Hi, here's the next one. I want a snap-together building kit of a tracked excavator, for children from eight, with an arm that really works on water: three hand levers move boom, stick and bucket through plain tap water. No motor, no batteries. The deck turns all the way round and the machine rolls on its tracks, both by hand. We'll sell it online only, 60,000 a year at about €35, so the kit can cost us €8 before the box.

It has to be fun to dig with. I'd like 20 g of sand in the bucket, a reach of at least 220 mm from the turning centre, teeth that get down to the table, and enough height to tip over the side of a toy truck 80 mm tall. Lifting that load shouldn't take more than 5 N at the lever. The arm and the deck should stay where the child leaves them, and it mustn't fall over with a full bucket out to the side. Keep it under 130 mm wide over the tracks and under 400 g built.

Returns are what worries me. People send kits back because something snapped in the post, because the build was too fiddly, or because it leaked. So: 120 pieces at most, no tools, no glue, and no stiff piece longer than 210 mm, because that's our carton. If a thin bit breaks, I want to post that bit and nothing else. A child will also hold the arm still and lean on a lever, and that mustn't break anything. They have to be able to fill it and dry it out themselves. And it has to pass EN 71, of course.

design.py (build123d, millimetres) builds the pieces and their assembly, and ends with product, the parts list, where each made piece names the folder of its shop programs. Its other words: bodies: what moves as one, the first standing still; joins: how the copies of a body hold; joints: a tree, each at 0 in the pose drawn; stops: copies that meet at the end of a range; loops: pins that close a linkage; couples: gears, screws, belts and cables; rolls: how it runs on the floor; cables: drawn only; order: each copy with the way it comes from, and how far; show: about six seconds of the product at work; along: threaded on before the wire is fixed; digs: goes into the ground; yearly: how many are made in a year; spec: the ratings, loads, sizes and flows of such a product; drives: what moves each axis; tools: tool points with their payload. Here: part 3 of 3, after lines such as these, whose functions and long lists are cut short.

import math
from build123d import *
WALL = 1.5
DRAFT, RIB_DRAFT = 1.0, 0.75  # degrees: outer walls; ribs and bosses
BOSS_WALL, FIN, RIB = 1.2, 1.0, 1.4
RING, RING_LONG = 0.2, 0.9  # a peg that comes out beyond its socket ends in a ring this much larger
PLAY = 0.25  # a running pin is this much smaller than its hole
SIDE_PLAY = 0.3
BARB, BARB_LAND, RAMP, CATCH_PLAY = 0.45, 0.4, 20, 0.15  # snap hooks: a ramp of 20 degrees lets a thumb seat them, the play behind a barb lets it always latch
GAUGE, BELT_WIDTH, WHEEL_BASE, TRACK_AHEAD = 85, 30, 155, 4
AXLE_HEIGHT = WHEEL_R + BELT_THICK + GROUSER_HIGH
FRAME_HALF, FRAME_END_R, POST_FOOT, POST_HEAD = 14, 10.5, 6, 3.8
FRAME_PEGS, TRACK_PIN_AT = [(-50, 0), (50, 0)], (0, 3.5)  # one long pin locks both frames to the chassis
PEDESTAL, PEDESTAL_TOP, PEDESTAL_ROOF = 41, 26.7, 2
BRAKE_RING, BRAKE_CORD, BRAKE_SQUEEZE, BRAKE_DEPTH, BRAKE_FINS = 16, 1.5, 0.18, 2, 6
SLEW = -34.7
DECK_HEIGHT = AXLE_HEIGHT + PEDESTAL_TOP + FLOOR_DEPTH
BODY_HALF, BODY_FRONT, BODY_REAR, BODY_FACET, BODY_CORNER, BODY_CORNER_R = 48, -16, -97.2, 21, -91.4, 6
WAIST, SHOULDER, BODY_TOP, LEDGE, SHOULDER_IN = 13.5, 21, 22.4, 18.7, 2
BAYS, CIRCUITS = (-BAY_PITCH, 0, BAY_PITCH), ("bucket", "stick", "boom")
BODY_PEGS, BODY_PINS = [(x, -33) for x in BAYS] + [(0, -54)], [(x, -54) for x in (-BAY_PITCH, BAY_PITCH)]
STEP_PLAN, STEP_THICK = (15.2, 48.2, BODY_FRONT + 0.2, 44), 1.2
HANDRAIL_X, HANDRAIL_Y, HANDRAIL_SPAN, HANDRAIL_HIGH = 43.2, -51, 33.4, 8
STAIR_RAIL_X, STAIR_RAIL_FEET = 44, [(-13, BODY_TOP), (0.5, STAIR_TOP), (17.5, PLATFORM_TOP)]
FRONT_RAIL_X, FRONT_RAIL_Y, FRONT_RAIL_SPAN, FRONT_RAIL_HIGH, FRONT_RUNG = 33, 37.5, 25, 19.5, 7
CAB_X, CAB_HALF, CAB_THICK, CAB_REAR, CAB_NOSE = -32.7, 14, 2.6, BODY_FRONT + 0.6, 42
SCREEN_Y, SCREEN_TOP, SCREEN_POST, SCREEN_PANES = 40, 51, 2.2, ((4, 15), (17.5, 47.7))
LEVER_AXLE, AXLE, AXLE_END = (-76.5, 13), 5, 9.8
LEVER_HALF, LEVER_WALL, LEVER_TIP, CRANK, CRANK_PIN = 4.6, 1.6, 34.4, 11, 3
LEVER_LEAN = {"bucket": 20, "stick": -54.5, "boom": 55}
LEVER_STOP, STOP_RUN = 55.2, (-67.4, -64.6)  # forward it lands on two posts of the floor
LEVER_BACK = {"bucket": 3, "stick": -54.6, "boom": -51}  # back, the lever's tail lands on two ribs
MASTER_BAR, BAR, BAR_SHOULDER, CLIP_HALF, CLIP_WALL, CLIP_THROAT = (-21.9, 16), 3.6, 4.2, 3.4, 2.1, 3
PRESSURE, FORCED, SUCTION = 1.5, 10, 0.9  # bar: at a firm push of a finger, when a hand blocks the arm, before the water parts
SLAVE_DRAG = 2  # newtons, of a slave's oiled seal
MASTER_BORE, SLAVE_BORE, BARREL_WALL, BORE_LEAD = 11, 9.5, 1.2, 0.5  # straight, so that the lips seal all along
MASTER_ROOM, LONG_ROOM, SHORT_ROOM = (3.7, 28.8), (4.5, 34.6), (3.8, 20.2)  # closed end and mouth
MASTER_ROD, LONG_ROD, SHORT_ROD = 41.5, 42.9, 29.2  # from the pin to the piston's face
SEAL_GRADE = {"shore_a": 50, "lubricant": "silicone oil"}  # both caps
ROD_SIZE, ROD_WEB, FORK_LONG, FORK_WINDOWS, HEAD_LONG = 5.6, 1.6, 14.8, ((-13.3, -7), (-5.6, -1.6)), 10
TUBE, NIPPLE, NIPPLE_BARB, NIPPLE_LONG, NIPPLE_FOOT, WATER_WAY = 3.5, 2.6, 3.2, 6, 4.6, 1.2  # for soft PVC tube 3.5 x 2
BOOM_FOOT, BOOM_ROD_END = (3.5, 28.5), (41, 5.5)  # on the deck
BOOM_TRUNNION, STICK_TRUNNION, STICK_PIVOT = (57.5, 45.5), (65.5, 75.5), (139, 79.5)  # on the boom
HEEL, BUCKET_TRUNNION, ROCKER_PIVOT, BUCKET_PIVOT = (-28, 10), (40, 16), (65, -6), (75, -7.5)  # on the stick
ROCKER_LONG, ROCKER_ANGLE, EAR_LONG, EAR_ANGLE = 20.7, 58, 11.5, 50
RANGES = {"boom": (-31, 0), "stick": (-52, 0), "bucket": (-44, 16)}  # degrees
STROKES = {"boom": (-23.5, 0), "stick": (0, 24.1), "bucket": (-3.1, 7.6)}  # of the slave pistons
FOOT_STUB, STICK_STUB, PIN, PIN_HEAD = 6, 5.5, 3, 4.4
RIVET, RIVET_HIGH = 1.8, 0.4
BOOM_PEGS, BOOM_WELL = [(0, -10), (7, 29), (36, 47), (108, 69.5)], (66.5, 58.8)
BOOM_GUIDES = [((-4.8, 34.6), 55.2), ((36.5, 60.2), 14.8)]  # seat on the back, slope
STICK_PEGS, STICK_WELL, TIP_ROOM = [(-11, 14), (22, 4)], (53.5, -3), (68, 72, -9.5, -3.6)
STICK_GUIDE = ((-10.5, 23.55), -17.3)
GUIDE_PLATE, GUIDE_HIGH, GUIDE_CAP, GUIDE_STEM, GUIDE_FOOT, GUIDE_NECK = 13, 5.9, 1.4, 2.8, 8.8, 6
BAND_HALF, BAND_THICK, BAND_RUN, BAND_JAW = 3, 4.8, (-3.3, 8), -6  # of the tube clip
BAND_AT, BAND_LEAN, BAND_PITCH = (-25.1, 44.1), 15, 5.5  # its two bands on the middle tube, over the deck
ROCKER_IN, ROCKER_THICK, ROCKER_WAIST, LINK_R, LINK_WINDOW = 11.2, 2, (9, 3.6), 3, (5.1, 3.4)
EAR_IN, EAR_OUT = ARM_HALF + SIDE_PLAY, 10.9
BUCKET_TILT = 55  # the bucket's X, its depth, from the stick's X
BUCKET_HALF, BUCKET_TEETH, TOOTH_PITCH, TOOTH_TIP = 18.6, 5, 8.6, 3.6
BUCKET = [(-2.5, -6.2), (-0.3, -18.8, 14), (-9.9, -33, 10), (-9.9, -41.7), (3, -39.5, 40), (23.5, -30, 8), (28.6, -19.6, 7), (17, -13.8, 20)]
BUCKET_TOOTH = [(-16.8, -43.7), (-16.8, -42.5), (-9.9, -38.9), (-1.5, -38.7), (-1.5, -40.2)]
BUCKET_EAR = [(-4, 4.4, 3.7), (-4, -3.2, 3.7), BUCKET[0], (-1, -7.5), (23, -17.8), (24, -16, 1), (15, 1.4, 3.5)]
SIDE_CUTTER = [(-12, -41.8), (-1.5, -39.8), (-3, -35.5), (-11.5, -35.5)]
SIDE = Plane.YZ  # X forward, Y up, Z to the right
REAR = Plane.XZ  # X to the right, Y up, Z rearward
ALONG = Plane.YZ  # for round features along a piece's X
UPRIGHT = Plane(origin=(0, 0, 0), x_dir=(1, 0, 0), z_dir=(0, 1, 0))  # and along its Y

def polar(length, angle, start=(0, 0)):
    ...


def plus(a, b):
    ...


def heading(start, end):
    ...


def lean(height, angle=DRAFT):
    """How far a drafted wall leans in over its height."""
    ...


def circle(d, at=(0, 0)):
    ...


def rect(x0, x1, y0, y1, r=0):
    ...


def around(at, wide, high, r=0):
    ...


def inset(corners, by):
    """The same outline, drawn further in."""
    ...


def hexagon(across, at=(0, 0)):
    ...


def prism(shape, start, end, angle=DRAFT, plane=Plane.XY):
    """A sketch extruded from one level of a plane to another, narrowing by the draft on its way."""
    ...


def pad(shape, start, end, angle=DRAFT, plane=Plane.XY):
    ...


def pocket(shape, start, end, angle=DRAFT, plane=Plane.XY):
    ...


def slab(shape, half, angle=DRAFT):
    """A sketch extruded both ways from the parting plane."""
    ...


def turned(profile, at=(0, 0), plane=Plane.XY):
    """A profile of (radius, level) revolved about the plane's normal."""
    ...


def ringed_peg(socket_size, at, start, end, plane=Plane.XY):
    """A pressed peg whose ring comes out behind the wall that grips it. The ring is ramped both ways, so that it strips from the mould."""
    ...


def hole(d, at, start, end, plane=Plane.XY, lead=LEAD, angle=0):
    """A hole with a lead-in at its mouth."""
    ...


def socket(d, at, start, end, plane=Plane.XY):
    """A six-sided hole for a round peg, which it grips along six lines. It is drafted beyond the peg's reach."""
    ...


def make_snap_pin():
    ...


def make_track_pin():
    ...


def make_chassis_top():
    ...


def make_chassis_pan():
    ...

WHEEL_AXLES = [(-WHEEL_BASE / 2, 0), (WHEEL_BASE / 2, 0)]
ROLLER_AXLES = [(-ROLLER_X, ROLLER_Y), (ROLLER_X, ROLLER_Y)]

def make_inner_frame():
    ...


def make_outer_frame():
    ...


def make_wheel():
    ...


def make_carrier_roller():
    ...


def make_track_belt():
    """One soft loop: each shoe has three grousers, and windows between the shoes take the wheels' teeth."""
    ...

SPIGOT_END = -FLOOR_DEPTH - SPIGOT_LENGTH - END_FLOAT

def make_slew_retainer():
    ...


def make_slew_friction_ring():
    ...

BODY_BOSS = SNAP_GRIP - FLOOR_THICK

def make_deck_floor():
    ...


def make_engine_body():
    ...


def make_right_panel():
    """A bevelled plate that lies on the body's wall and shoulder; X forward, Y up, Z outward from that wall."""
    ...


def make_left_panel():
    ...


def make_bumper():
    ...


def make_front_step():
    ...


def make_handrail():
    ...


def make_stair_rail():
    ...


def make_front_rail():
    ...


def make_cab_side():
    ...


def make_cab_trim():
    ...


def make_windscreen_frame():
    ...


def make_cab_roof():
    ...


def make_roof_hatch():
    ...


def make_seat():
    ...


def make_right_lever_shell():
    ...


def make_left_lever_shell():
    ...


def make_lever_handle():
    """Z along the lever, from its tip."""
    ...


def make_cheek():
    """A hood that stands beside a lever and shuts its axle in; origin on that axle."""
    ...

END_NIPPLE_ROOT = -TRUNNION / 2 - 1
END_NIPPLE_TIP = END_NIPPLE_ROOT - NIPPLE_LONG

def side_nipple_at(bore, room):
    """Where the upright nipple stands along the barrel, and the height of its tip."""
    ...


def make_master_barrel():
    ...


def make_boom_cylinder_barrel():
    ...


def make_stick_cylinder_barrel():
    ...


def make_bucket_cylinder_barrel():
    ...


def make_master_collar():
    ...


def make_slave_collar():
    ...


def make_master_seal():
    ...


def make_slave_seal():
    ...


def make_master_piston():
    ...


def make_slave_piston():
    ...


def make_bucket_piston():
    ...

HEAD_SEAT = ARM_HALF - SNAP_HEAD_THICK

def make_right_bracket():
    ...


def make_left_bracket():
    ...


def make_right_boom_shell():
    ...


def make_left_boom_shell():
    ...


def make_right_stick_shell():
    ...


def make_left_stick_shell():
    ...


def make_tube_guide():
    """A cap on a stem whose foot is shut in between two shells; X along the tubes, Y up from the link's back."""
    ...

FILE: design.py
def make_tube_clip():
    """One band of the double tube clip, with a closed eye that grips the tube and an open jaw; Z along the tube."""
    (start, end), half, bore = BAND_RUN, BAND_THICK / 2, TUBE / 2 - 0.15
    jaw_end = BAND_JAW - BAND_HALF - 0.2
    with BuildPart() as clip:
        add(slab(rect(start, end, -BAND_HALF, BAND_HALF, 2), half))
        add(slab(rect(jaw_end, start + 0.6, -BAND_HALF, BAND_HALF, 2.8), half - 0.1))
        pocket(rect(-TUBE / 2, end - BAND_HALF + bore, -bore, bore, bore - 0.05), -half, half, 0)
        pocket(circle(TUBE - 0.2, (BAND_JAW, 0)), -half, half, 0)
        pocket(rect(jaw_end, BAND_JAW, -TUBE / 2 + 0.5, TUBE / 2 - 0.5), -half, half, 0)
        pad(rect(start + 1.2, end - 0.4, -BAND_HALF - RIVET_HIGH, -BAND_HALF + 0.2), -RIB / 2, RIB / 2, 0)  # stiffening rib
    return clip.part


def make_rocker():
    foot, head, (x, waist) = LINK_R + 0.2, LINK_R - 0.1, ROCKER_WAIST
    edge = [(-foot, foot, foot - 0.1), (x, waist, 30), (ROCKER_LONG + LINK_R, head, head - 0.1)]
    with BuildPart() as rocker:
        pad(edge + [(x, -y, r) for x, y, r in edge[::-1]], 0, ROCKER_THICK, 2)
        for x in (0, ROCKER_LONG):
            socket(PIN, (x, 0), ROCKER_THICK, 0)
    return rocker.part


ROCKER_TOP = polar(ROCKER_LONG, ROCKER_ANGLE, ROCKER_PIVOT)
EAR_PIN = polar(EAR_LONG, EAR_ANGLE, BUCKET_PIVOT)
LINK_LONG = math.dist(ROCKER_TOP, EAR_PIN)
LINK_HALF, LINK_SLEEVE = EAR_IN - SIDE_PLAY, ROCKER_IN - SIDE_PLAY
LINK_EYES = [(0, LINK_SLEEVE), (LINK_LONG, LINK_HALF)]


def make_bucket_link():
    """An H link: its cheeks straddle the rod's eye at one end and lie between the bucket's ears at the other."""
    gap, middle, (across, wide) = ROD_SIZE / 2 + SIDE_PLAY / 2, LINK_LONG / 2, LINK_WINDOW
    with BuildPart() as link:
        pad(rect(-LINK_R, LINK_LONG + LINK_R, -LINK_R, LINK_R, LINK_R), -LINK_HALF, LINK_HALF, 0)
        pad(circle(2 * LINK_R), -LINK_SLEEVE, LINK_SLEEVE, 0)  # carries the pin right out to the rockers
        pocket(rect(-LINK_R, LINK_R + BOSS_WALL, -gap, gap), -LINK_R, LINK_R, 0, UPRIGHT)
        for side in (-1, 1):
            pocket(around((middle, side * across), LINK_LONG - 2 * LINK_R - 0.4, wide, 0.6), -LINK_R, LINK_R, 0, UPRIGHT)
        pocket(around((middle + WALL, 0), 2.6, 4, 0.6), -LINK_R, LINK_R, 0, UPRIGHT)
        for x, half in LINK_EYES:
            hole(PIN + PLAY, (x, 0), half, -half, lead=0.2)
    return link.part


def link_pin(half):
    """A headed pin that is pressed through two cheeks, whose outer faces lie at +-half."""
    with BuildPart() as pin:
        add(turned([(0, half), (PIN_HEAD / 2, half), (PIN_HEAD / 2, half + 1, 0.5), (0, half + 1)]))
        ringed_peg(PIN, (0, 0), half, -half - CATCH_PLAY - RING_LONG)
    return pin.part


def make_rocker_pin():
    return link_pin(ROCKER_IN + ROCKER_THICK)


def make_bucket_pin():
    return link_pin(EAR_OUT)


BUCKET_HOLES = [(0, 0), polar(EAR_LONG, EAR_ANGLE - BUCKET_TILT)]
BUCKET_MOUTH = -18  # in front of the teeth


def make_bucket():
    """X is its depth, from the pivot; the mouth faces -X."""
    def between(z0, z1, start, angle):
        """Two walls that lean by the draft along the bucket's depth."""
        return prism(rect(-60, 20, z0, z1), start, 34, angle, ALONG)

    def across(outline):
        return prism(outline, -2 * BUCKET_HALF, 2 * BUCKET_HALF, 0)

    half, lip = BUCKET_HALF + lean(BUCKET_MOUTH), BUCKET[3]
    scoop = [(BUCKET_MOUTH - 2, 0), (BUCKET_MOUTH - 2, lip[1] - 1.7), *BUCKET[4:], BUCKET[0]]
    tooth = across(BUCKET_TOOTH) & between(-TOOTH_TIP / 2, TOOTH_TIP / 2, BUCKET_MOUTH + 1, -2)
    with BuildPart() as bucket:
        add(across(BUCKET) & between(-half, half, BUCKET_MOUTH, DRAFT))
        fillet([e for f in bucket.faces().filter_by(lambda f: abs(f.normal_at().Z) > 0.99) for e in f.edges() if e.center().X > 0.5 or e.center().Y < lip[1] + 1.7], 1.2)
        add(across(inset(scoop, WALL + 0.1)) & between(-half + WALL + 0.1, half - WALL - 0.1, BUCKET_MOUTH, DRAFT), mode=Mode.SUBTRACT)
        with Locations([(0, 0, (k - (BUCKET_TEETH - 1) / 2) * TOOTH_PITCH) for k in range(BUCKET_TEETH)]):
            add(tooth)
        for side in (-1, 1):
            add(across(BUCKET_EAR) & between(*sorted((side * EAR_IN, side * EAR_OUT)), BUCKET_EAR[0][0], RIB_DRAFT))
            pad(SIDE_CUTTER, side * (BUCKET_HALF - 1), side * (BUCKET_HALF + 1), 0)
        for at in BUCKET_HOLES:
            pocket(hexagon(PIN, at), EAR_OUT, -EAR_OUT, 0)
    return bucket.part


# ---------------------------------------------------------------- places
DECK = Pos(Z=DECK_HEIGHT) * Rot(Z=SLEW)
ARM = DECK * SIDE.location
BOOM_AT = ARM * Pos(*BOOM_FOOT)
STICK_AT = BOOM_AT * Pos(*STICK_PIVOT)
BUCKET_AT = STICK_AT * Pos(*BUCKET_PIVOT) * Rot(Z=BUCKET_TILT)
ROCKER_AT = STICK_AT * Pos(*ROCKER_PIVOT) * Rot(Z=ROCKER_ANGLE)
LINK_AT = STICK_AT * Pos(*ROCKER_TOP) * Rot(Z=heading(ROCKER_TOP, EAR_PIN))
TRACKS = [Pos(0, TRACK_AHEAD, AXLE_HEIGHT) * Rot(Z=turn) * Pos(X=GAUGE / 2) * SIDE.location for turn in (0, 180)]  # right, left; Z outward
BAY_AT = {name: ARM * Pos(Z=bay) for name, bay in zip(CIRCUITS, BAYS)}
LEVER_AT = {name: BAY_AT[name] * Pos(*LEVER_AXLE) * Rot(Z=-LEVER_LEAN[name]) for name in CIRCUITS}
CLIP_MIDDLE = DECK * Pos(0, *BAND_AT) * Rot(X=-BAND_LEAN)
CLIP_AT = [CLIP_MIDDLE * Pos(Z=side * BAND_PITCH / 2) for side in (-1, 1)]


class Ram:
    """Where the pieces of one cylinder lie, between its pivot and the pin at the rod's head."""

    def __init__(self, frame, pivot, pin, room, rod, bore=SLAVE_BORE, roll=0):
        self.bore = bore
        self.barrel = frame * Pos(*pivot) * Rot(Z=heading(pivot, pin)) * Rot(X=roll)
        self.length = math.dist(pivot, pin)
        self.rod = self.barrel * Pos(X=self.length)
        self.cap = self.rod * Pos(X=-rod)
        self.collars = [self.barrel * Pos(X=room[1]) * Rot(X=turn) for turn in (0, 180)]


MASTERS = {name: Ram(BAY_AT[name], MASTER_BAR, polar(CRANK, 90 - LEVER_LEAN[name], LEVER_AXLE), MASTER_ROOM, MASTER_ROD, MASTER_BORE, 180) for name in CIRCUITS}
SLAVES = {"bucket": Ram(STICK_AT, BUCKET_TRUNNION, ROCKER_TOP, SHORT_ROOM, SHORT_ROD),
          "stick": Ram(BOOM_AT, STICK_TRUNNION, plus(STICK_PIVOT, HEEL), LONG_ROOM, LONG_ROD),
          "boom": Ram(ARM, plus(BOOM_FOOT, BOOM_TRUNNION), BOOM_ROD_END, LONG_ROOM, LONG_ROD)}
GUIDE_AT = [link * Pos(*at) * Rot(Z=slope) for link, (at, slope) in ((BOOM_AT, BOOM_GUIDES[0]), (BOOM_AT, BOOM_GUIDES[1]), (STICK_AT, STICK_GUIDE))]
SNAP_PIN_AT = [*[DECK * Pos(*at, BODY_BOSS) for at in BODY_PINS],  # body to floor
               *[link * Pos(*at, -HEAD_SEAT) * Rot(X=180) for link, at in ((BOOM_AT, BOOM_WELL), (STICK_AT, STICK_WELL))]]  # shell to shell, from the left

if __name__ == "__main__":
    inner_frame, outer_frame, wheel, roller, belt = make_inner_frame(), make_outer_frame(), make_wheel(), make_carrier_roller(), make_track_belt()
    handrail, cab_side, cheek, handle = make_handrail(), make_cab_side(), make_cheek(), make_lever_handle()
    right_lever, left_lever = make_right_lever_shell(), make_left_lever_shell()
    master_barrel, master_rod, master_cap, master_collar = make_master_barrel(), make_master_piston(), make_master_seal(), make_master_collar()
    slave_rod, slave_cap, slave_collar = make_slave_piston(), make_slave_seal(), make_slave_collar()
    guide, clip, rocker, rocker_pin, bucket_pin = make_tube_guide(), make_tube_clip(), make_rocker(), make_rocker_pin(), make_bucket_pin()
    snap_pin, track_pin = make_snap_pin(), make_track_pin()
    cab = DECK * Pos(X=CAB_X)
    assembly = Compound(children=[
        Pos(Z=AXLE_HEIGHT) * make_chassis_top(),  # Chassis top-1
        Pos(Z=AXLE_HEIGHT) * make_chassis_pan(),  # Chassis pan-1
        *[track * Rot(Y=180) * inner_frame for track in TRACKS],  # Inner frame
        *[track * outer_frame for track in TRACKS],  # Outer frame
        *[track * Pos(*at) * wheel for track in TRACKS for at in WHEEL_AXLES],  # Wheel
        *[track * Pos(*at) * roller for track in TRACKS for at in ROLLER_AXLES],  # Carrier roller
        *[track * belt for track in TRACKS],  # Track belt
        DECK * make_deck_floor(),  # Deck floor-1
        DECK * Pos(Z=SPIGOT_END) * make_slew_retainer(),  # Slew retainer-1
        Pos(Z=AXLE_HEIGHT + PEDESTAL_TOP - BRAKE_DEPTH + BRAKE_CORD / 2) * make_slew_friction_ring(),  # Slew friction ring-1
        DECK * make_engine_body(),  # Engine body-1
        DECK * make_bumper(),  # Bumper-1
        ARM * Pos(Z=BODY_HALF) * make_right_panel(),  # Right panel-1
        ARM * Pos(Z=-BODY_HALF) * make_left_panel(),  # Left panel-1
        DECK * make_front_step(),  # Front step-1
        *[ARM * Pos(HANDRAIL_Y, BODY_TOP, side * HANDRAIL_X) * handrail for side in (-1, 1)],  # Handrail
        ARM * Pos(Z=STAIR_RAIL_X) * make_stair_rail(),  # Stair rail-1
        DECK * Pos(FRONT_RAIL_X, FRONT_RAIL_Y, STEP_THICK) * REAR.location * make_front_rail(),  # Front rail-1
        cab * make_seat(),  # Seat-1
        *[ARM * Pos(Z=CAB_X + side * CAB_HALF) * cab_side for side in (-1, 1)],  # Cab side
        ARM * Pos(Z=CAB_X - CAB_HALF - CAB_THICK / 2) * make_cab_trim(),  # Cab trim-1
        cab * Pos(Y=SCREEN_Y) * REAR.location * make_windscreen_frame(),  # Windscreen frame-1
        cab * make_cab_roof(),  # Cab roof-1
        cab * make_roof_hatch(),  # Roof hatch-1
        *[BAY_AT[name] * Pos(*LEVER_AXLE) * Rot(Y=turn) * cheek for name in CIRCUITS for turn in (180, 0)],  # Cheek
        *[LEVER_AT[name] * right_lever for name in CIRCUITS],  # Right lever shell
        *[LEVER_AT[name] * left_lever for name in CIRCUITS],  # Left lever shell
        *[LEVER_AT[name] * Plane((0, LEVER_TIP, 0), x_dir=(0, 0, 1), z_dir=(0, 1, 0)).location * handle for name in CIRCUITS],  # Lever handle
        *[m.barrel * master_barrel for m in MASTERS.values()],  # Master barrel
        *[place * master_collar for m in MASTERS.values() for place in m.collars],  # Master collar
        *[m.rod * master_rod for m in MASTERS.values()],  # Master piston
        *[m.cap * master_cap for m in MASTERS.values()],  # Master seal
        ARM * make_right_bracket(),  # Right bracket-1
        ARM * make_left_bracket(),  # Left bracket-1
        BOOM_AT * make_right_boom_shell(),  # Right boom shell-1
        BOOM_AT * make_left_boom_shell(),  # Left boom shell-1
        STICK_AT * make_right_stick_shell(),  # Right stick shell-1
        STICK_AT * make_left_stick_shell(),  # Left stick shell-1
        *[place * guide for place in GUIDE_AT],  # Tube guide
        *[place * clip for place in CLIP_AT],  # Tube clip
        SLAVES["bucket"].barrel * make_bucket_cylinder_barrel(),  # Bucket cylinder barrel-1
        SLAVES["stick"].barrel * make_stick_cylinder_barrel(),  # Stick cylinder barrel-1
        SLAVES["boom"].barrel * make_boom_cylinder_barrel(),  # Boom cylinder barrel-1
        *[place * slave_collar for s in SLAVES.values() for place in s.collars],  # Slave collar
        SLAVES["bucket"].rod * make_bucket_piston(),  # Bucket piston-1
        *[SLAVES[name].rod * slave_rod for name in ("stick", "boom")],  # Slave piston
        *[s.cap * slave_cap for s in SLAVES.values()],  # Slave seal
        *[ROCKER_AT * Rot(X=turn) * Pos(Z=ROCKER_IN) * rocker for turn in (180, 0)],  # Rocker
        *[ROCKER_AT * Pos(X=x) * rocker_pin for x in (0, ROCKER_LONG)],  # Rocker pin
        LINK_AT * make_bucket_link(),  # Bucket link-1
        BUCKET_AT * make_bucket(),  # Bucket-1
        *[BUCKET_AT * Pos(*at) * bucket_pin for at in BUCKET_HOLES],  # Bucket pin
        *[place * snap_pin for place in SNAP_PIN_AT],  # Snap pin
        *[track * Pos(*TRACK_PIN_AT, FRAME_HALF) * track_pin for track in TRACKS],  # Track pin
    ])


def spot(place, x=0, y=0, z=0):
    return [round(v, 3) for v in (place * Pos(x, y, z)).position]


def way(place, x=0, y=0, z=0):
    return [round(v, 5) for v in ((place * Pos(x, y, z)).position - place.position).normalized()]


def copies(name, *numbers):
    return [f"{name}-{n}" for n in numbers]


def put(what, direction, travel):
    return {"put": [what] if isinstance(what, str) else what, "from": direction, "travel": travel}


UP, DOWN, RIGHT, LEFT = [0, 0, 1], [0, 0, -1], way(DECK, x=1), way(DECK, x=-1)
DARK, WHITE, BLUE = "#4c4536 plastic", "#f2f2f0 plastic", "#1c56b8 plastic"
MOULDINGS = [
    ("ABS", DARK, ["Chassis top", "Chassis pan", "Inner frame", "Outer frame", "Wheel", "Carrier roller", "Deck floor", "Bumper", "Right panel", "Left panel", "Handrail",
                   "Stair rail", "Front rail", "Seat", "Cab trim", "Cab roof", "Right lever shell", "Left lever shell", "Right bracket", "Left bracket", "Right boom shell",
                   "Left boom shell", "Right stick shell", "Left stick shell", "Tube guide", "Rocker", "Bucket link", "Bucket"]),
    ("ABS", WHITE, ["Engine body", "Front step", "Cab side", "Windscreen frame", "Roof hatch", "Cheek", "Lever handle", "Tube clip"]),
    ("acetal (POM)", WHITE, ["Master piston", "Slave piston", "Bucket piston", "Master collar", "Slave collar"]),
    ("acetal (POM)", DARK, ["Slew retainer", "Rocker pin", "Bucket pin", "Snap pin", "Track pin"]),
    ("PP", BLUE, ["Master barrel", "Boom cylinder barrel", "Stick cylinder barrel", "Bucket cylinder barrel"]),
    ("rubber NBR", "#6e1a1e rubber", ["Master seal", "Slave seal"]),
    ("TPE", "#353027 rubber", ["Track belt"]),
]
WHEELS = ["right rear wheel", "right front wheel", "left front wheel", "left rear wheel"]
ROLLERS = ["right rear roller", "right front roller", "left front roller", "left rear roller"]
SLAVE_BARREL = {name: f"{name.title()} cylinder barrel-1" for name in CIRCUITS}
SLAVE_SEAL = {name: f"Slave seal-{k}" for k, name in enumerate(CIRCUITS, 1)}
SLAVE_ROD = {"bucket": "Bucket piston-1", "stick": "Slave piston-1", "boom": "Slave piston-2"}
SLAVE_ON = {"bucket": ("stick", "rocker"), "stick": ("boom", "stick"), "boom": ("boom", "deck")}  # what carries the barrel, and the rod's head

bodies = {
    "undercarriage": ["Chassis top-1", "Chassis pan-1", *copies("Inner frame", 1, 2), *copies("Outer frame", 1, 2), *copies("Track belt", 1, 2),
                      *copies("Track pin", 1, 2), "Slew friction ring-1"],
    **{name: [f"Wheel-{k}"] for k, name in enumerate(WHEELS, 1)},
    **{name: [f"Carrier roller-{k}"] for k, name in enumerate(ROLLERS, 1)},
    "deck": ["Deck floor-1", "Slew retainer-1", "Engine body-1", "Bumper-1", "Right panel-1", "Left panel-1", "Front step-1", *copies("Handrail", 1, 2), "Stair rail-1",
             "Front rail-1", "Seat-1", *copies("Cab side", 1, 2), "Cab trim-1", "Windscreen frame-1", "Cab roof-1", "Roof hatch-1", *copies("Cheek", *range(1, 7)),
             "Right bracket-1", "Left bracket-1", *copies("Tube clip", 1, 2), *copies("Snap pin", 1, 2)],
    "boom": ["Right boom shell-1", "Left boom shell-1", *copies("Tube guide", 1, 2), "Snap pin-3"],
    "stick": ["Right stick shell-1", "Left stick shell-1", "Tube guide-3", "Snap pin-4"],
    "bucket": ["Bucket-1", *copies("Bucket pin", 1, 2)],
    "rocker": copies("Rocker", 1, 2) + copies("Rocker pin", 1, 2),
    "link": ["Bucket link-1"],
}
pressed = [
    ("Chassis pan-1", "Chassis top-1"), ("Left bracket-1", "Right bracket-1"), ("Left boom shell-1", "Right boom shell-1"),
    ("Left stick shell-1", "Right stick shell-1"), ("Stair rail-1", "Front step-1"), ("Cab trim-1", "Cab side-1"), ("Roof hatch-1", "Windscreen frame-1"),
    *[(f"Inner frame-{k}", other) for k in (1, 2) for other in ("Chassis top-1", f"Outer frame-{k}")],
    *[(name, "Deck floor-1") for name in ("Engine body-1", "Front step-1", "Front rail-1", "Seat-1", "Cab side-1", "Cab side-2", "Windscreen frame-1")],
    *[(name, "Engine body-1") for name in ("Bumper-1", "Right panel-1", "Left panel-1", "Handrail-1", "Handrail-2")],
    *[(f"Cab side-{k}", "Cab roof-1") for k in (1, 2)],
    *[(f"Rocker pin-{j}", f"Rocker-{k}") for j in (1, 2) for k in (1, 2)],
    *[(f"Bucket pin-{k}", "Bucket-1") for k in (1, 2)],
]
snapped = [
    *[(name, "Deck floor-1") for name in ("Slew retainer-1", "Right bracket-1", "Left bracket-1", *copies("Cheek", *range(1, 7)))],
    *[(f"Master barrel-{k}", "Engine body-1") for k in (1, 2, 3)],
    *zip(copies("Snap pin", 1, 2, 3, 4), ["Deck floor-1", "Deck floor-1", "Right boom shell-1", "Right stick shell-1"]),
    *[(pin, "Chassis top-1") for pin in copies("Track pin", 1, 2)],
]


def hinge(name, on, place, moves=None, **more):
    return {"name": name, "type": "hinge", "on": on, "moves": moves or name, "at": spot(place), "axis": RIGHT, **more}


def slide(name, on, ram, **more):
    return {"name": name, "type": "slide", "on": on, "moves": name, "at": spot(ram.cap), "axis": way(ram.barrel, x=1), **more}


# The drag of both seals of a circuit holds the arm where it is left, the master's through the trapped water; only the slave's is named
joints = [
    {**hinge("slew", "undercarriage", DECK, "deck", holds_by=["Slew friction ring-1", "Deck floor-1"]), "axis": UP},
    *[hinge(name, on, place, range=RANGES[name], holds_by=[SLAVE_SEAL[name], SLAVE_BARREL[name]])
      for name, on, place in (("boom", "deck", BOOM_AT), ("stick", "boom", STICK_AT), ("bucket", "stick", BUCKET_AT))],
    hinge("rocker", "stick", ROCKER_AT),
    hinge("link", "rocker", LINK_AT),
    *[{**hinge(name, "undercarriage", track * Pos(*at)), "axis": [1, 0, 0]} for names, axles in ((WHEELS, WHEEL_AXLES), (ROLLERS, ROLLER_AXLES))
      for name, (track, at) in zip(names, [(track, at) for track in TRACKS for at in axles])],
]
loops = [{"between": ["link", "bucket"], "at": spot(LINK_AT, LINK_LONG), "axis": RIGHT}]
couples = [{"follows": WHEELS[front], "drive": WHEELS[rear], "between": copies("Wheel", front + 1, rear + 1), "belt": f"Track belt-{k}"} for k, front, rear in ((1, 1, 0), (2, 2, 3))]
groups = []
stops = [{"joint": "bucket", "at": RANGES["bucket"][0], "between": ["Bucket piston-1", "Slave collar-1"]},
         {"joint": "bucket", "at": RANGES["bucket"][1], "between": [SLAVE_SEAL["bucket"], SLAVE_BARREL["bucket"]]}]

for k, name in enumerate(CIRCUITS, 1):
    shells = [f"Right lever shell-{k}", f"Left lever shell-{k}"]
    bodies[f"{name} lever"] = [*shells, f"Lever handle-{k}"]
    pressed += [shells, *[(f"Lever handle-{k}", shell) for shell in shells]]
    swing = [round(LEVER_LEAN[name] - end, 1) for end in (LEVER_STOP, LEVER_BACK[name])]
    joints.append(hinge(f"{name} lever", "deck", LEVER_AT[name], range=swing))
    stops += [{"joint": f"{name} lever", "at": end, "between": [shells[0], "Deck floor-1"]} for end in swing]
    for kind, ram, tube, rod, (on, head) in (("Master", MASTERS[name], f"Master barrel-{k}", f"Master piston-{k}", ("deck", f"{name} lever")),
                                             ("Slave", SLAVES[name], SLAVE_BARREL[name], SLAVE_ROD[name], SLAVE_ON[name])):
        unit, collars, cap = f"{name} {kind.lower()}", copies(f"{kind} collar", 2 * k - 1, 2 * k), f"{kind} seal-{k}"
        bodies[f"{unit} barrel"], bodies[f"{unit} piston"] = [tube, *collars], [rod, cap]
        snapped += [collars, (cap, rod)]
        stroke = {"range": STROKES[name]} if kind == "Slave" else {}
        joints += [hinge(f"{unit} barrel", on, ram.barrel), slide(f"{unit} piston", f"{unit} barrel", ram, **stroke)]
        loops.append({"between": [f"{unit} piston", head], "at": spot(ram.rod), "axis": RIGHT})
        groups.append({"group": unit, "steps": [{"put": [rod]}, put(cap, way(ram.barrel, x=-1), 8), put(tube, way(ram.barrel, x=-1), 40),
                                                put(collars[0], way(ram.barrel, y=1), 14), put(collars[1], way(ram.barrel, y=-1), 14)]})
    couples.append({"follows": f"{name} master piston", "drive": f"{name} slave piston", "ratio": -(SLAVE_BORE / MASTER_BORE) ** 2, "cable": True})
    groups.append({"group": f"{name} lever unit", "steps": [{"put": [shells[0]]}, put(f"@{name} master", LEFT, 20), put(shells[1], LEFT, 20)]})
track_steps = []
for k, track in enumerate(TRACKS, 1):
    out = way(track, z=1)
    track_steps += [put(f"Inner frame-{k}", out, 30), put(copies("Wheel", 2 * k - 1, 2 * k) + copies("Carrier roller", 2 * k - 1, 2 * k), out, 30),
                    put(f"Outer frame-{k}", out, 30), put(f"Track pin-{k}", out, 40),
                    {"put": [f"Track belt-{k}"], "in_place": "wound"}]  # an endless belt, stretched over the wheels from the side
groups += [
    {"group": "stick unit", "steps": [
        {"put": ["Right stick shell-1"]}, put("@bucket slave", LEFT, 25), put("@stick slave", LEFT, 25), put("Tube guide-3", LEFT, 15), put("Left stick shell-1", LEFT, 25),
        put("Snap pin-4", LEFT, 16), put("Bucket link-1", way(LINK_AT, y=1), 15), put("Bucket-1", way(BUCKET_AT, x=1, y=-1), 30), put(copies("Bucket pin", 1, 2), RIGHT, 26),
        put("Rocker-1", LEFT, 10), put("Rocker-2", RIGHT, 10), put(copies("Rocker pin", 1, 2), RIGHT, 30)]},
    {"group": "arm", "steps": [
        {"put": ["Right boom shell-1"]}, put("@stick unit", LEFT, 40), put("@boom slave", LEFT, 25), put(copies("Tube guide", 1, 2), LEFT, 15), put("Left boom shell-1", LEFT, 40),
        put("Snap pin-3", LEFT, 16), put("Right bracket-1", RIGHT, 20), put("Left bracket-1", LEFT, 20)]},
    {"group": "base", "steps": [{"put": ["Deck floor-1"]}, put("Slew friction ring-1", DOWN, 10), put("Chassis top-1", DOWN, 15), put("Slew retainer-1", DOWN, 30), put("Chassis pan-1", DOWN, 15), *track_steps]},
]
order = groups + [
    {"put": ["@base"]}, put("Engine body-1", UP, 35), put(copies("Snap pin", 1, 2), UP, 30),
    *[put(f"@{name} lever unit", UP, 30) for name in CIRCUITS], put(copies("Cheek", *range(1, 7)), UP, 35),
    *[put(f"Lever handle-{k}", way(LEVER_AT[name], y=1), 8) for k, name in enumerate(CIRCUITS, 1)],
    put("Bumper-1", way(DECK, y=-1), 8), put("Right panel-1", RIGHT, 8), put("Left panel-1", LEFT, 8), put(copies("Handrail", 1, 2), UP, 8),
    put("@arm", UP, 30), put("Front step-1", UP, 30), put(["Stair rail-1", "Front rail-1"], UP, 10), put("Seat-1", UP, 30),
    put(copies("Cab side", 1, 2), UP, 30), put("Cab trim-1", LEFT, 8), put("Windscreen frame-1", UP, 55), put("Cab roof-1", UP, 10), put("Roof hatch-1", UP, 10),
    put("Tube clip-1", way(CLIP_MIDDLE, z=1), 10), put("Tube clip-2", way(CLIP_MIDDLE, z=1), 10),  # threaded on the middle tube, which is filled and fitted last
]


def on_nipple(body, ram, room):
    """The end of a tube on a barrel's upright nipple, heading away from it."""
    x, tip = side_nipple_at(ram.bore, room)
    return [body, spot(ram.barrel, x, tip - NIPPLE_LONG), way(ram.barrel, y=1)]


def arriving(point):
    return [point[0], point[1], [-v for v in point[2]]]


def on_end_nipple(name):
    return [f"{name} slave barrel", spot(SLAVES[name].barrel, END_NIPPLE_ROOT), way(SLAVES[name].barrel, x=1)]


def under_guide(k, side):
    return ["stick" if k == 2 else "boom", spot(GUIDE_AT[k], 0, TUBE / 2 + 0.4, side * (GUIDE_STEM + TUBE + 0.6) / 2), way(GUIDE_AT[k], x=1)]


def free(body, place, at, direction):
    return [body, spot(place, *at), way(place, *direction)]


from_master = {name: on_nipple(f"{name} master barrel", MASTERS[name], MASTER_ROOM) for name in CIRCUITS}
tubes = [  # each stands in bows, which it gives up through the guides as boom and stick fold
    [from_master["bucket"], free("deck", ARM, (-26.5, 48.2, -19.9), (-0.1, 0.75, 1)), free("deck", ARM, (-22.8, 52.6, -9.7), (0.85, 0.15, 1)), under_guide(0, -1),
     free("boom", BOOM_AT, (5.3, 57.3, 1), (1, 0.9, 0.25)), under_guide(1, -1), free("boom", BOOM_AT, (56.2, 79.6, -5.1), (0.2, 1, 0.05)),
     free("boom", BOOM_AT, (58.6, 113.1, 1.4), (0.75, 1, 0.35)), free("boom", BOOM_AT, (75.1, 119.1, 8), (1, -0.2, 0.25)),
     free("boom", BOOM_AT, (101.9, 112.1, 3.8), (1, -0.2, -0.45)), under_guide(2, -1), on_end_nipple("bucket")],
    [from_master["stick"], *[free("deck", place, (0, 0, 0), (0, 0, 1)) for place in CLIP_AT], free("deck", ARM, (-17.2, 55.7, 2.2), (1, 0.45, 0.4)), under_guide(0, 1),
     free("boom", BOOM_AT, (5.2, 61.9, 10.6), (1, 0.6, 0.1)), under_guide(1, 1), on_end_nipple("stick")],
    [from_master["boom"], free("deck", ARM, (-7.3, 49.7, 27.4), (1, 0.2, 0.15)), free("boom", BOOM_AT, (55, 22.4, 23.9), (1, 0, -0.1)),
     free("boom", BOOM_AT, (95.6, 26.9, 14.2), (0.35, 0.35, -1)), free("boom", BOOM_AT, (92.1, 31.5, 0.8), (-1, 0.35, -0.95)),
     arriving(on_nipple("boom slave barrel", SLAVES["boom"], LONG_ROOM))],
]


def water(name, tube):
    """The water inside a tube, which carries push and pull from piston to piston."""
    return [[f"{name} master piston", spot(MASTERS[name].cap), way(MASTERS[name].cap, x=-1)], *tube, [f"{name} slave piston", spot(SLAVES[name].cap), way(SLAVES[name].cap, x=1)]]


CYCLE = [  # slew, boom, stick, bucket and travel; seconds
    ((0, -23, -12, 15, 0), 1.1),  # reach down
    ((0, -18, -28, -4, 0), 0.6), ((0, -18, -46, -43, 0), 0.6),  # scoop along the ground
    ((0, -7, -51, -43, 0), 0.8), ((90, -7, -51, -43, 0), 1.2),  # lift and slew, with the mouth up
    ((90, -2, -3, 15, 0), 1),  # dump
    ((35, -2, -10, 0, 80), 1.2),  # move on
]


def through_nipple(ram, room, end_fed=False):
    """The way of the water from a barrel's chamber to the mouth of its nipple."""
    x, tip = side_nipple_at(ram.bore, room)
    mouth = spot(ram.barrel, END_NIPPLE_TIP + NIPPLE_LONG / 2) if end_fed else spot(ram.barrel, x, tip - NIPPLE_LONG / 2)
    return {"of": "water", "bar": PRESSURE, "in": spot(ram.barrel, (room[0] + math.dist(spot(ram.barrel), spot(ram.cap))) / 2), "out": mouth, "bore": WATER_WAY}


PUSH, PULL = (round(bars / 10 * math.pi * SLAVE_BORE ** 2 / 4 - SLAVE_DRAG, 1) for bars in (PRESSURE, SUCTION))  # newtons, of a slave piston

product = {
    "name": "Hydraulic excavator toy building kit",
    "yearly": 60000,
    "pieces": {name: {"folder": name.lower().replace(" ", "_"), "material": material, "finish": finish, **(SEAL_GRADE if material == "rubber NBR" else {})}
               for material, finish, names in MOULDINGS for name in names} | {"Slew friction ring": {"bought": "ORING 16x1.5"}},
    "bodies": bodies,
    "joins": [[*pair, "press"] for pair in pressed] + [[*pair, "snap"] for pair in snapped],
    "joints": joints,
    "stops": stops,
    "loops": loops,
    "couples": couples,
    # A hand on the lever is the only motor. Rated is what suction pulls, and peak what a finger pushes
    "drives": [{"joint": f"{name} slave piston", "by": [SLAVE_BARREL[name], SLAVE_ROD[name]], "rated": PULL, "peak": PUSH, "speed": 20} for name in CIRCUITS],
    "tools": [{"on": "Bucket-1", "at": spot(BUCKET_AT, BUCKET_TOOTH[1][0] + 0.5, BUCKET_TOOTH[1][1] - 0.3), "payload_kg": 0.02}],
    "rolls": {"along": [0, 1, 0], "wheels": [["right rear wheel", "Wheel-1"], ["left rear wheel", "Wheel-4"]]},  # pushed by hand; the wheels roll on the belts
    # A circuit is filled through its tube: draw water into the slave and push the air out with its nipple uppermost, then fit the tube to the master, filled likewise.
    # Right lever: boom cylinder. Middle lever: stick cylinder. Left lever: bucket cylinder.
    "cables": [{"d": TUBE, "finish": "#3f8fe0 plastic", "through": through} for through in tubes]
    + [{"d": 1, "finish": "#3f8fe0 plastic", "through": water(name, through)} for name, through in zip(CIRCUITS, tubes)],
    "digs": ["Bucket-1"],
    "order": order,
    "show": [{"move": dict(zip(("slew", "boom", "stick", "bucket", "roll"), pose)), "seconds": seconds} for pose, seconds in CYCLE],
    "spec": {"flows": [through_nipple(SLAVES["stick"], LONG_ROOM, end_fed=True), through_nipple(MASTERS["stick"], MASTER_ROOM)],
             "loads": [{"in": name, "bar": FORCED} for name in [*copies("Master barrel", 1, 2, 3), *SLAVE_BARREL.values()]],
             "grams": 330},
}
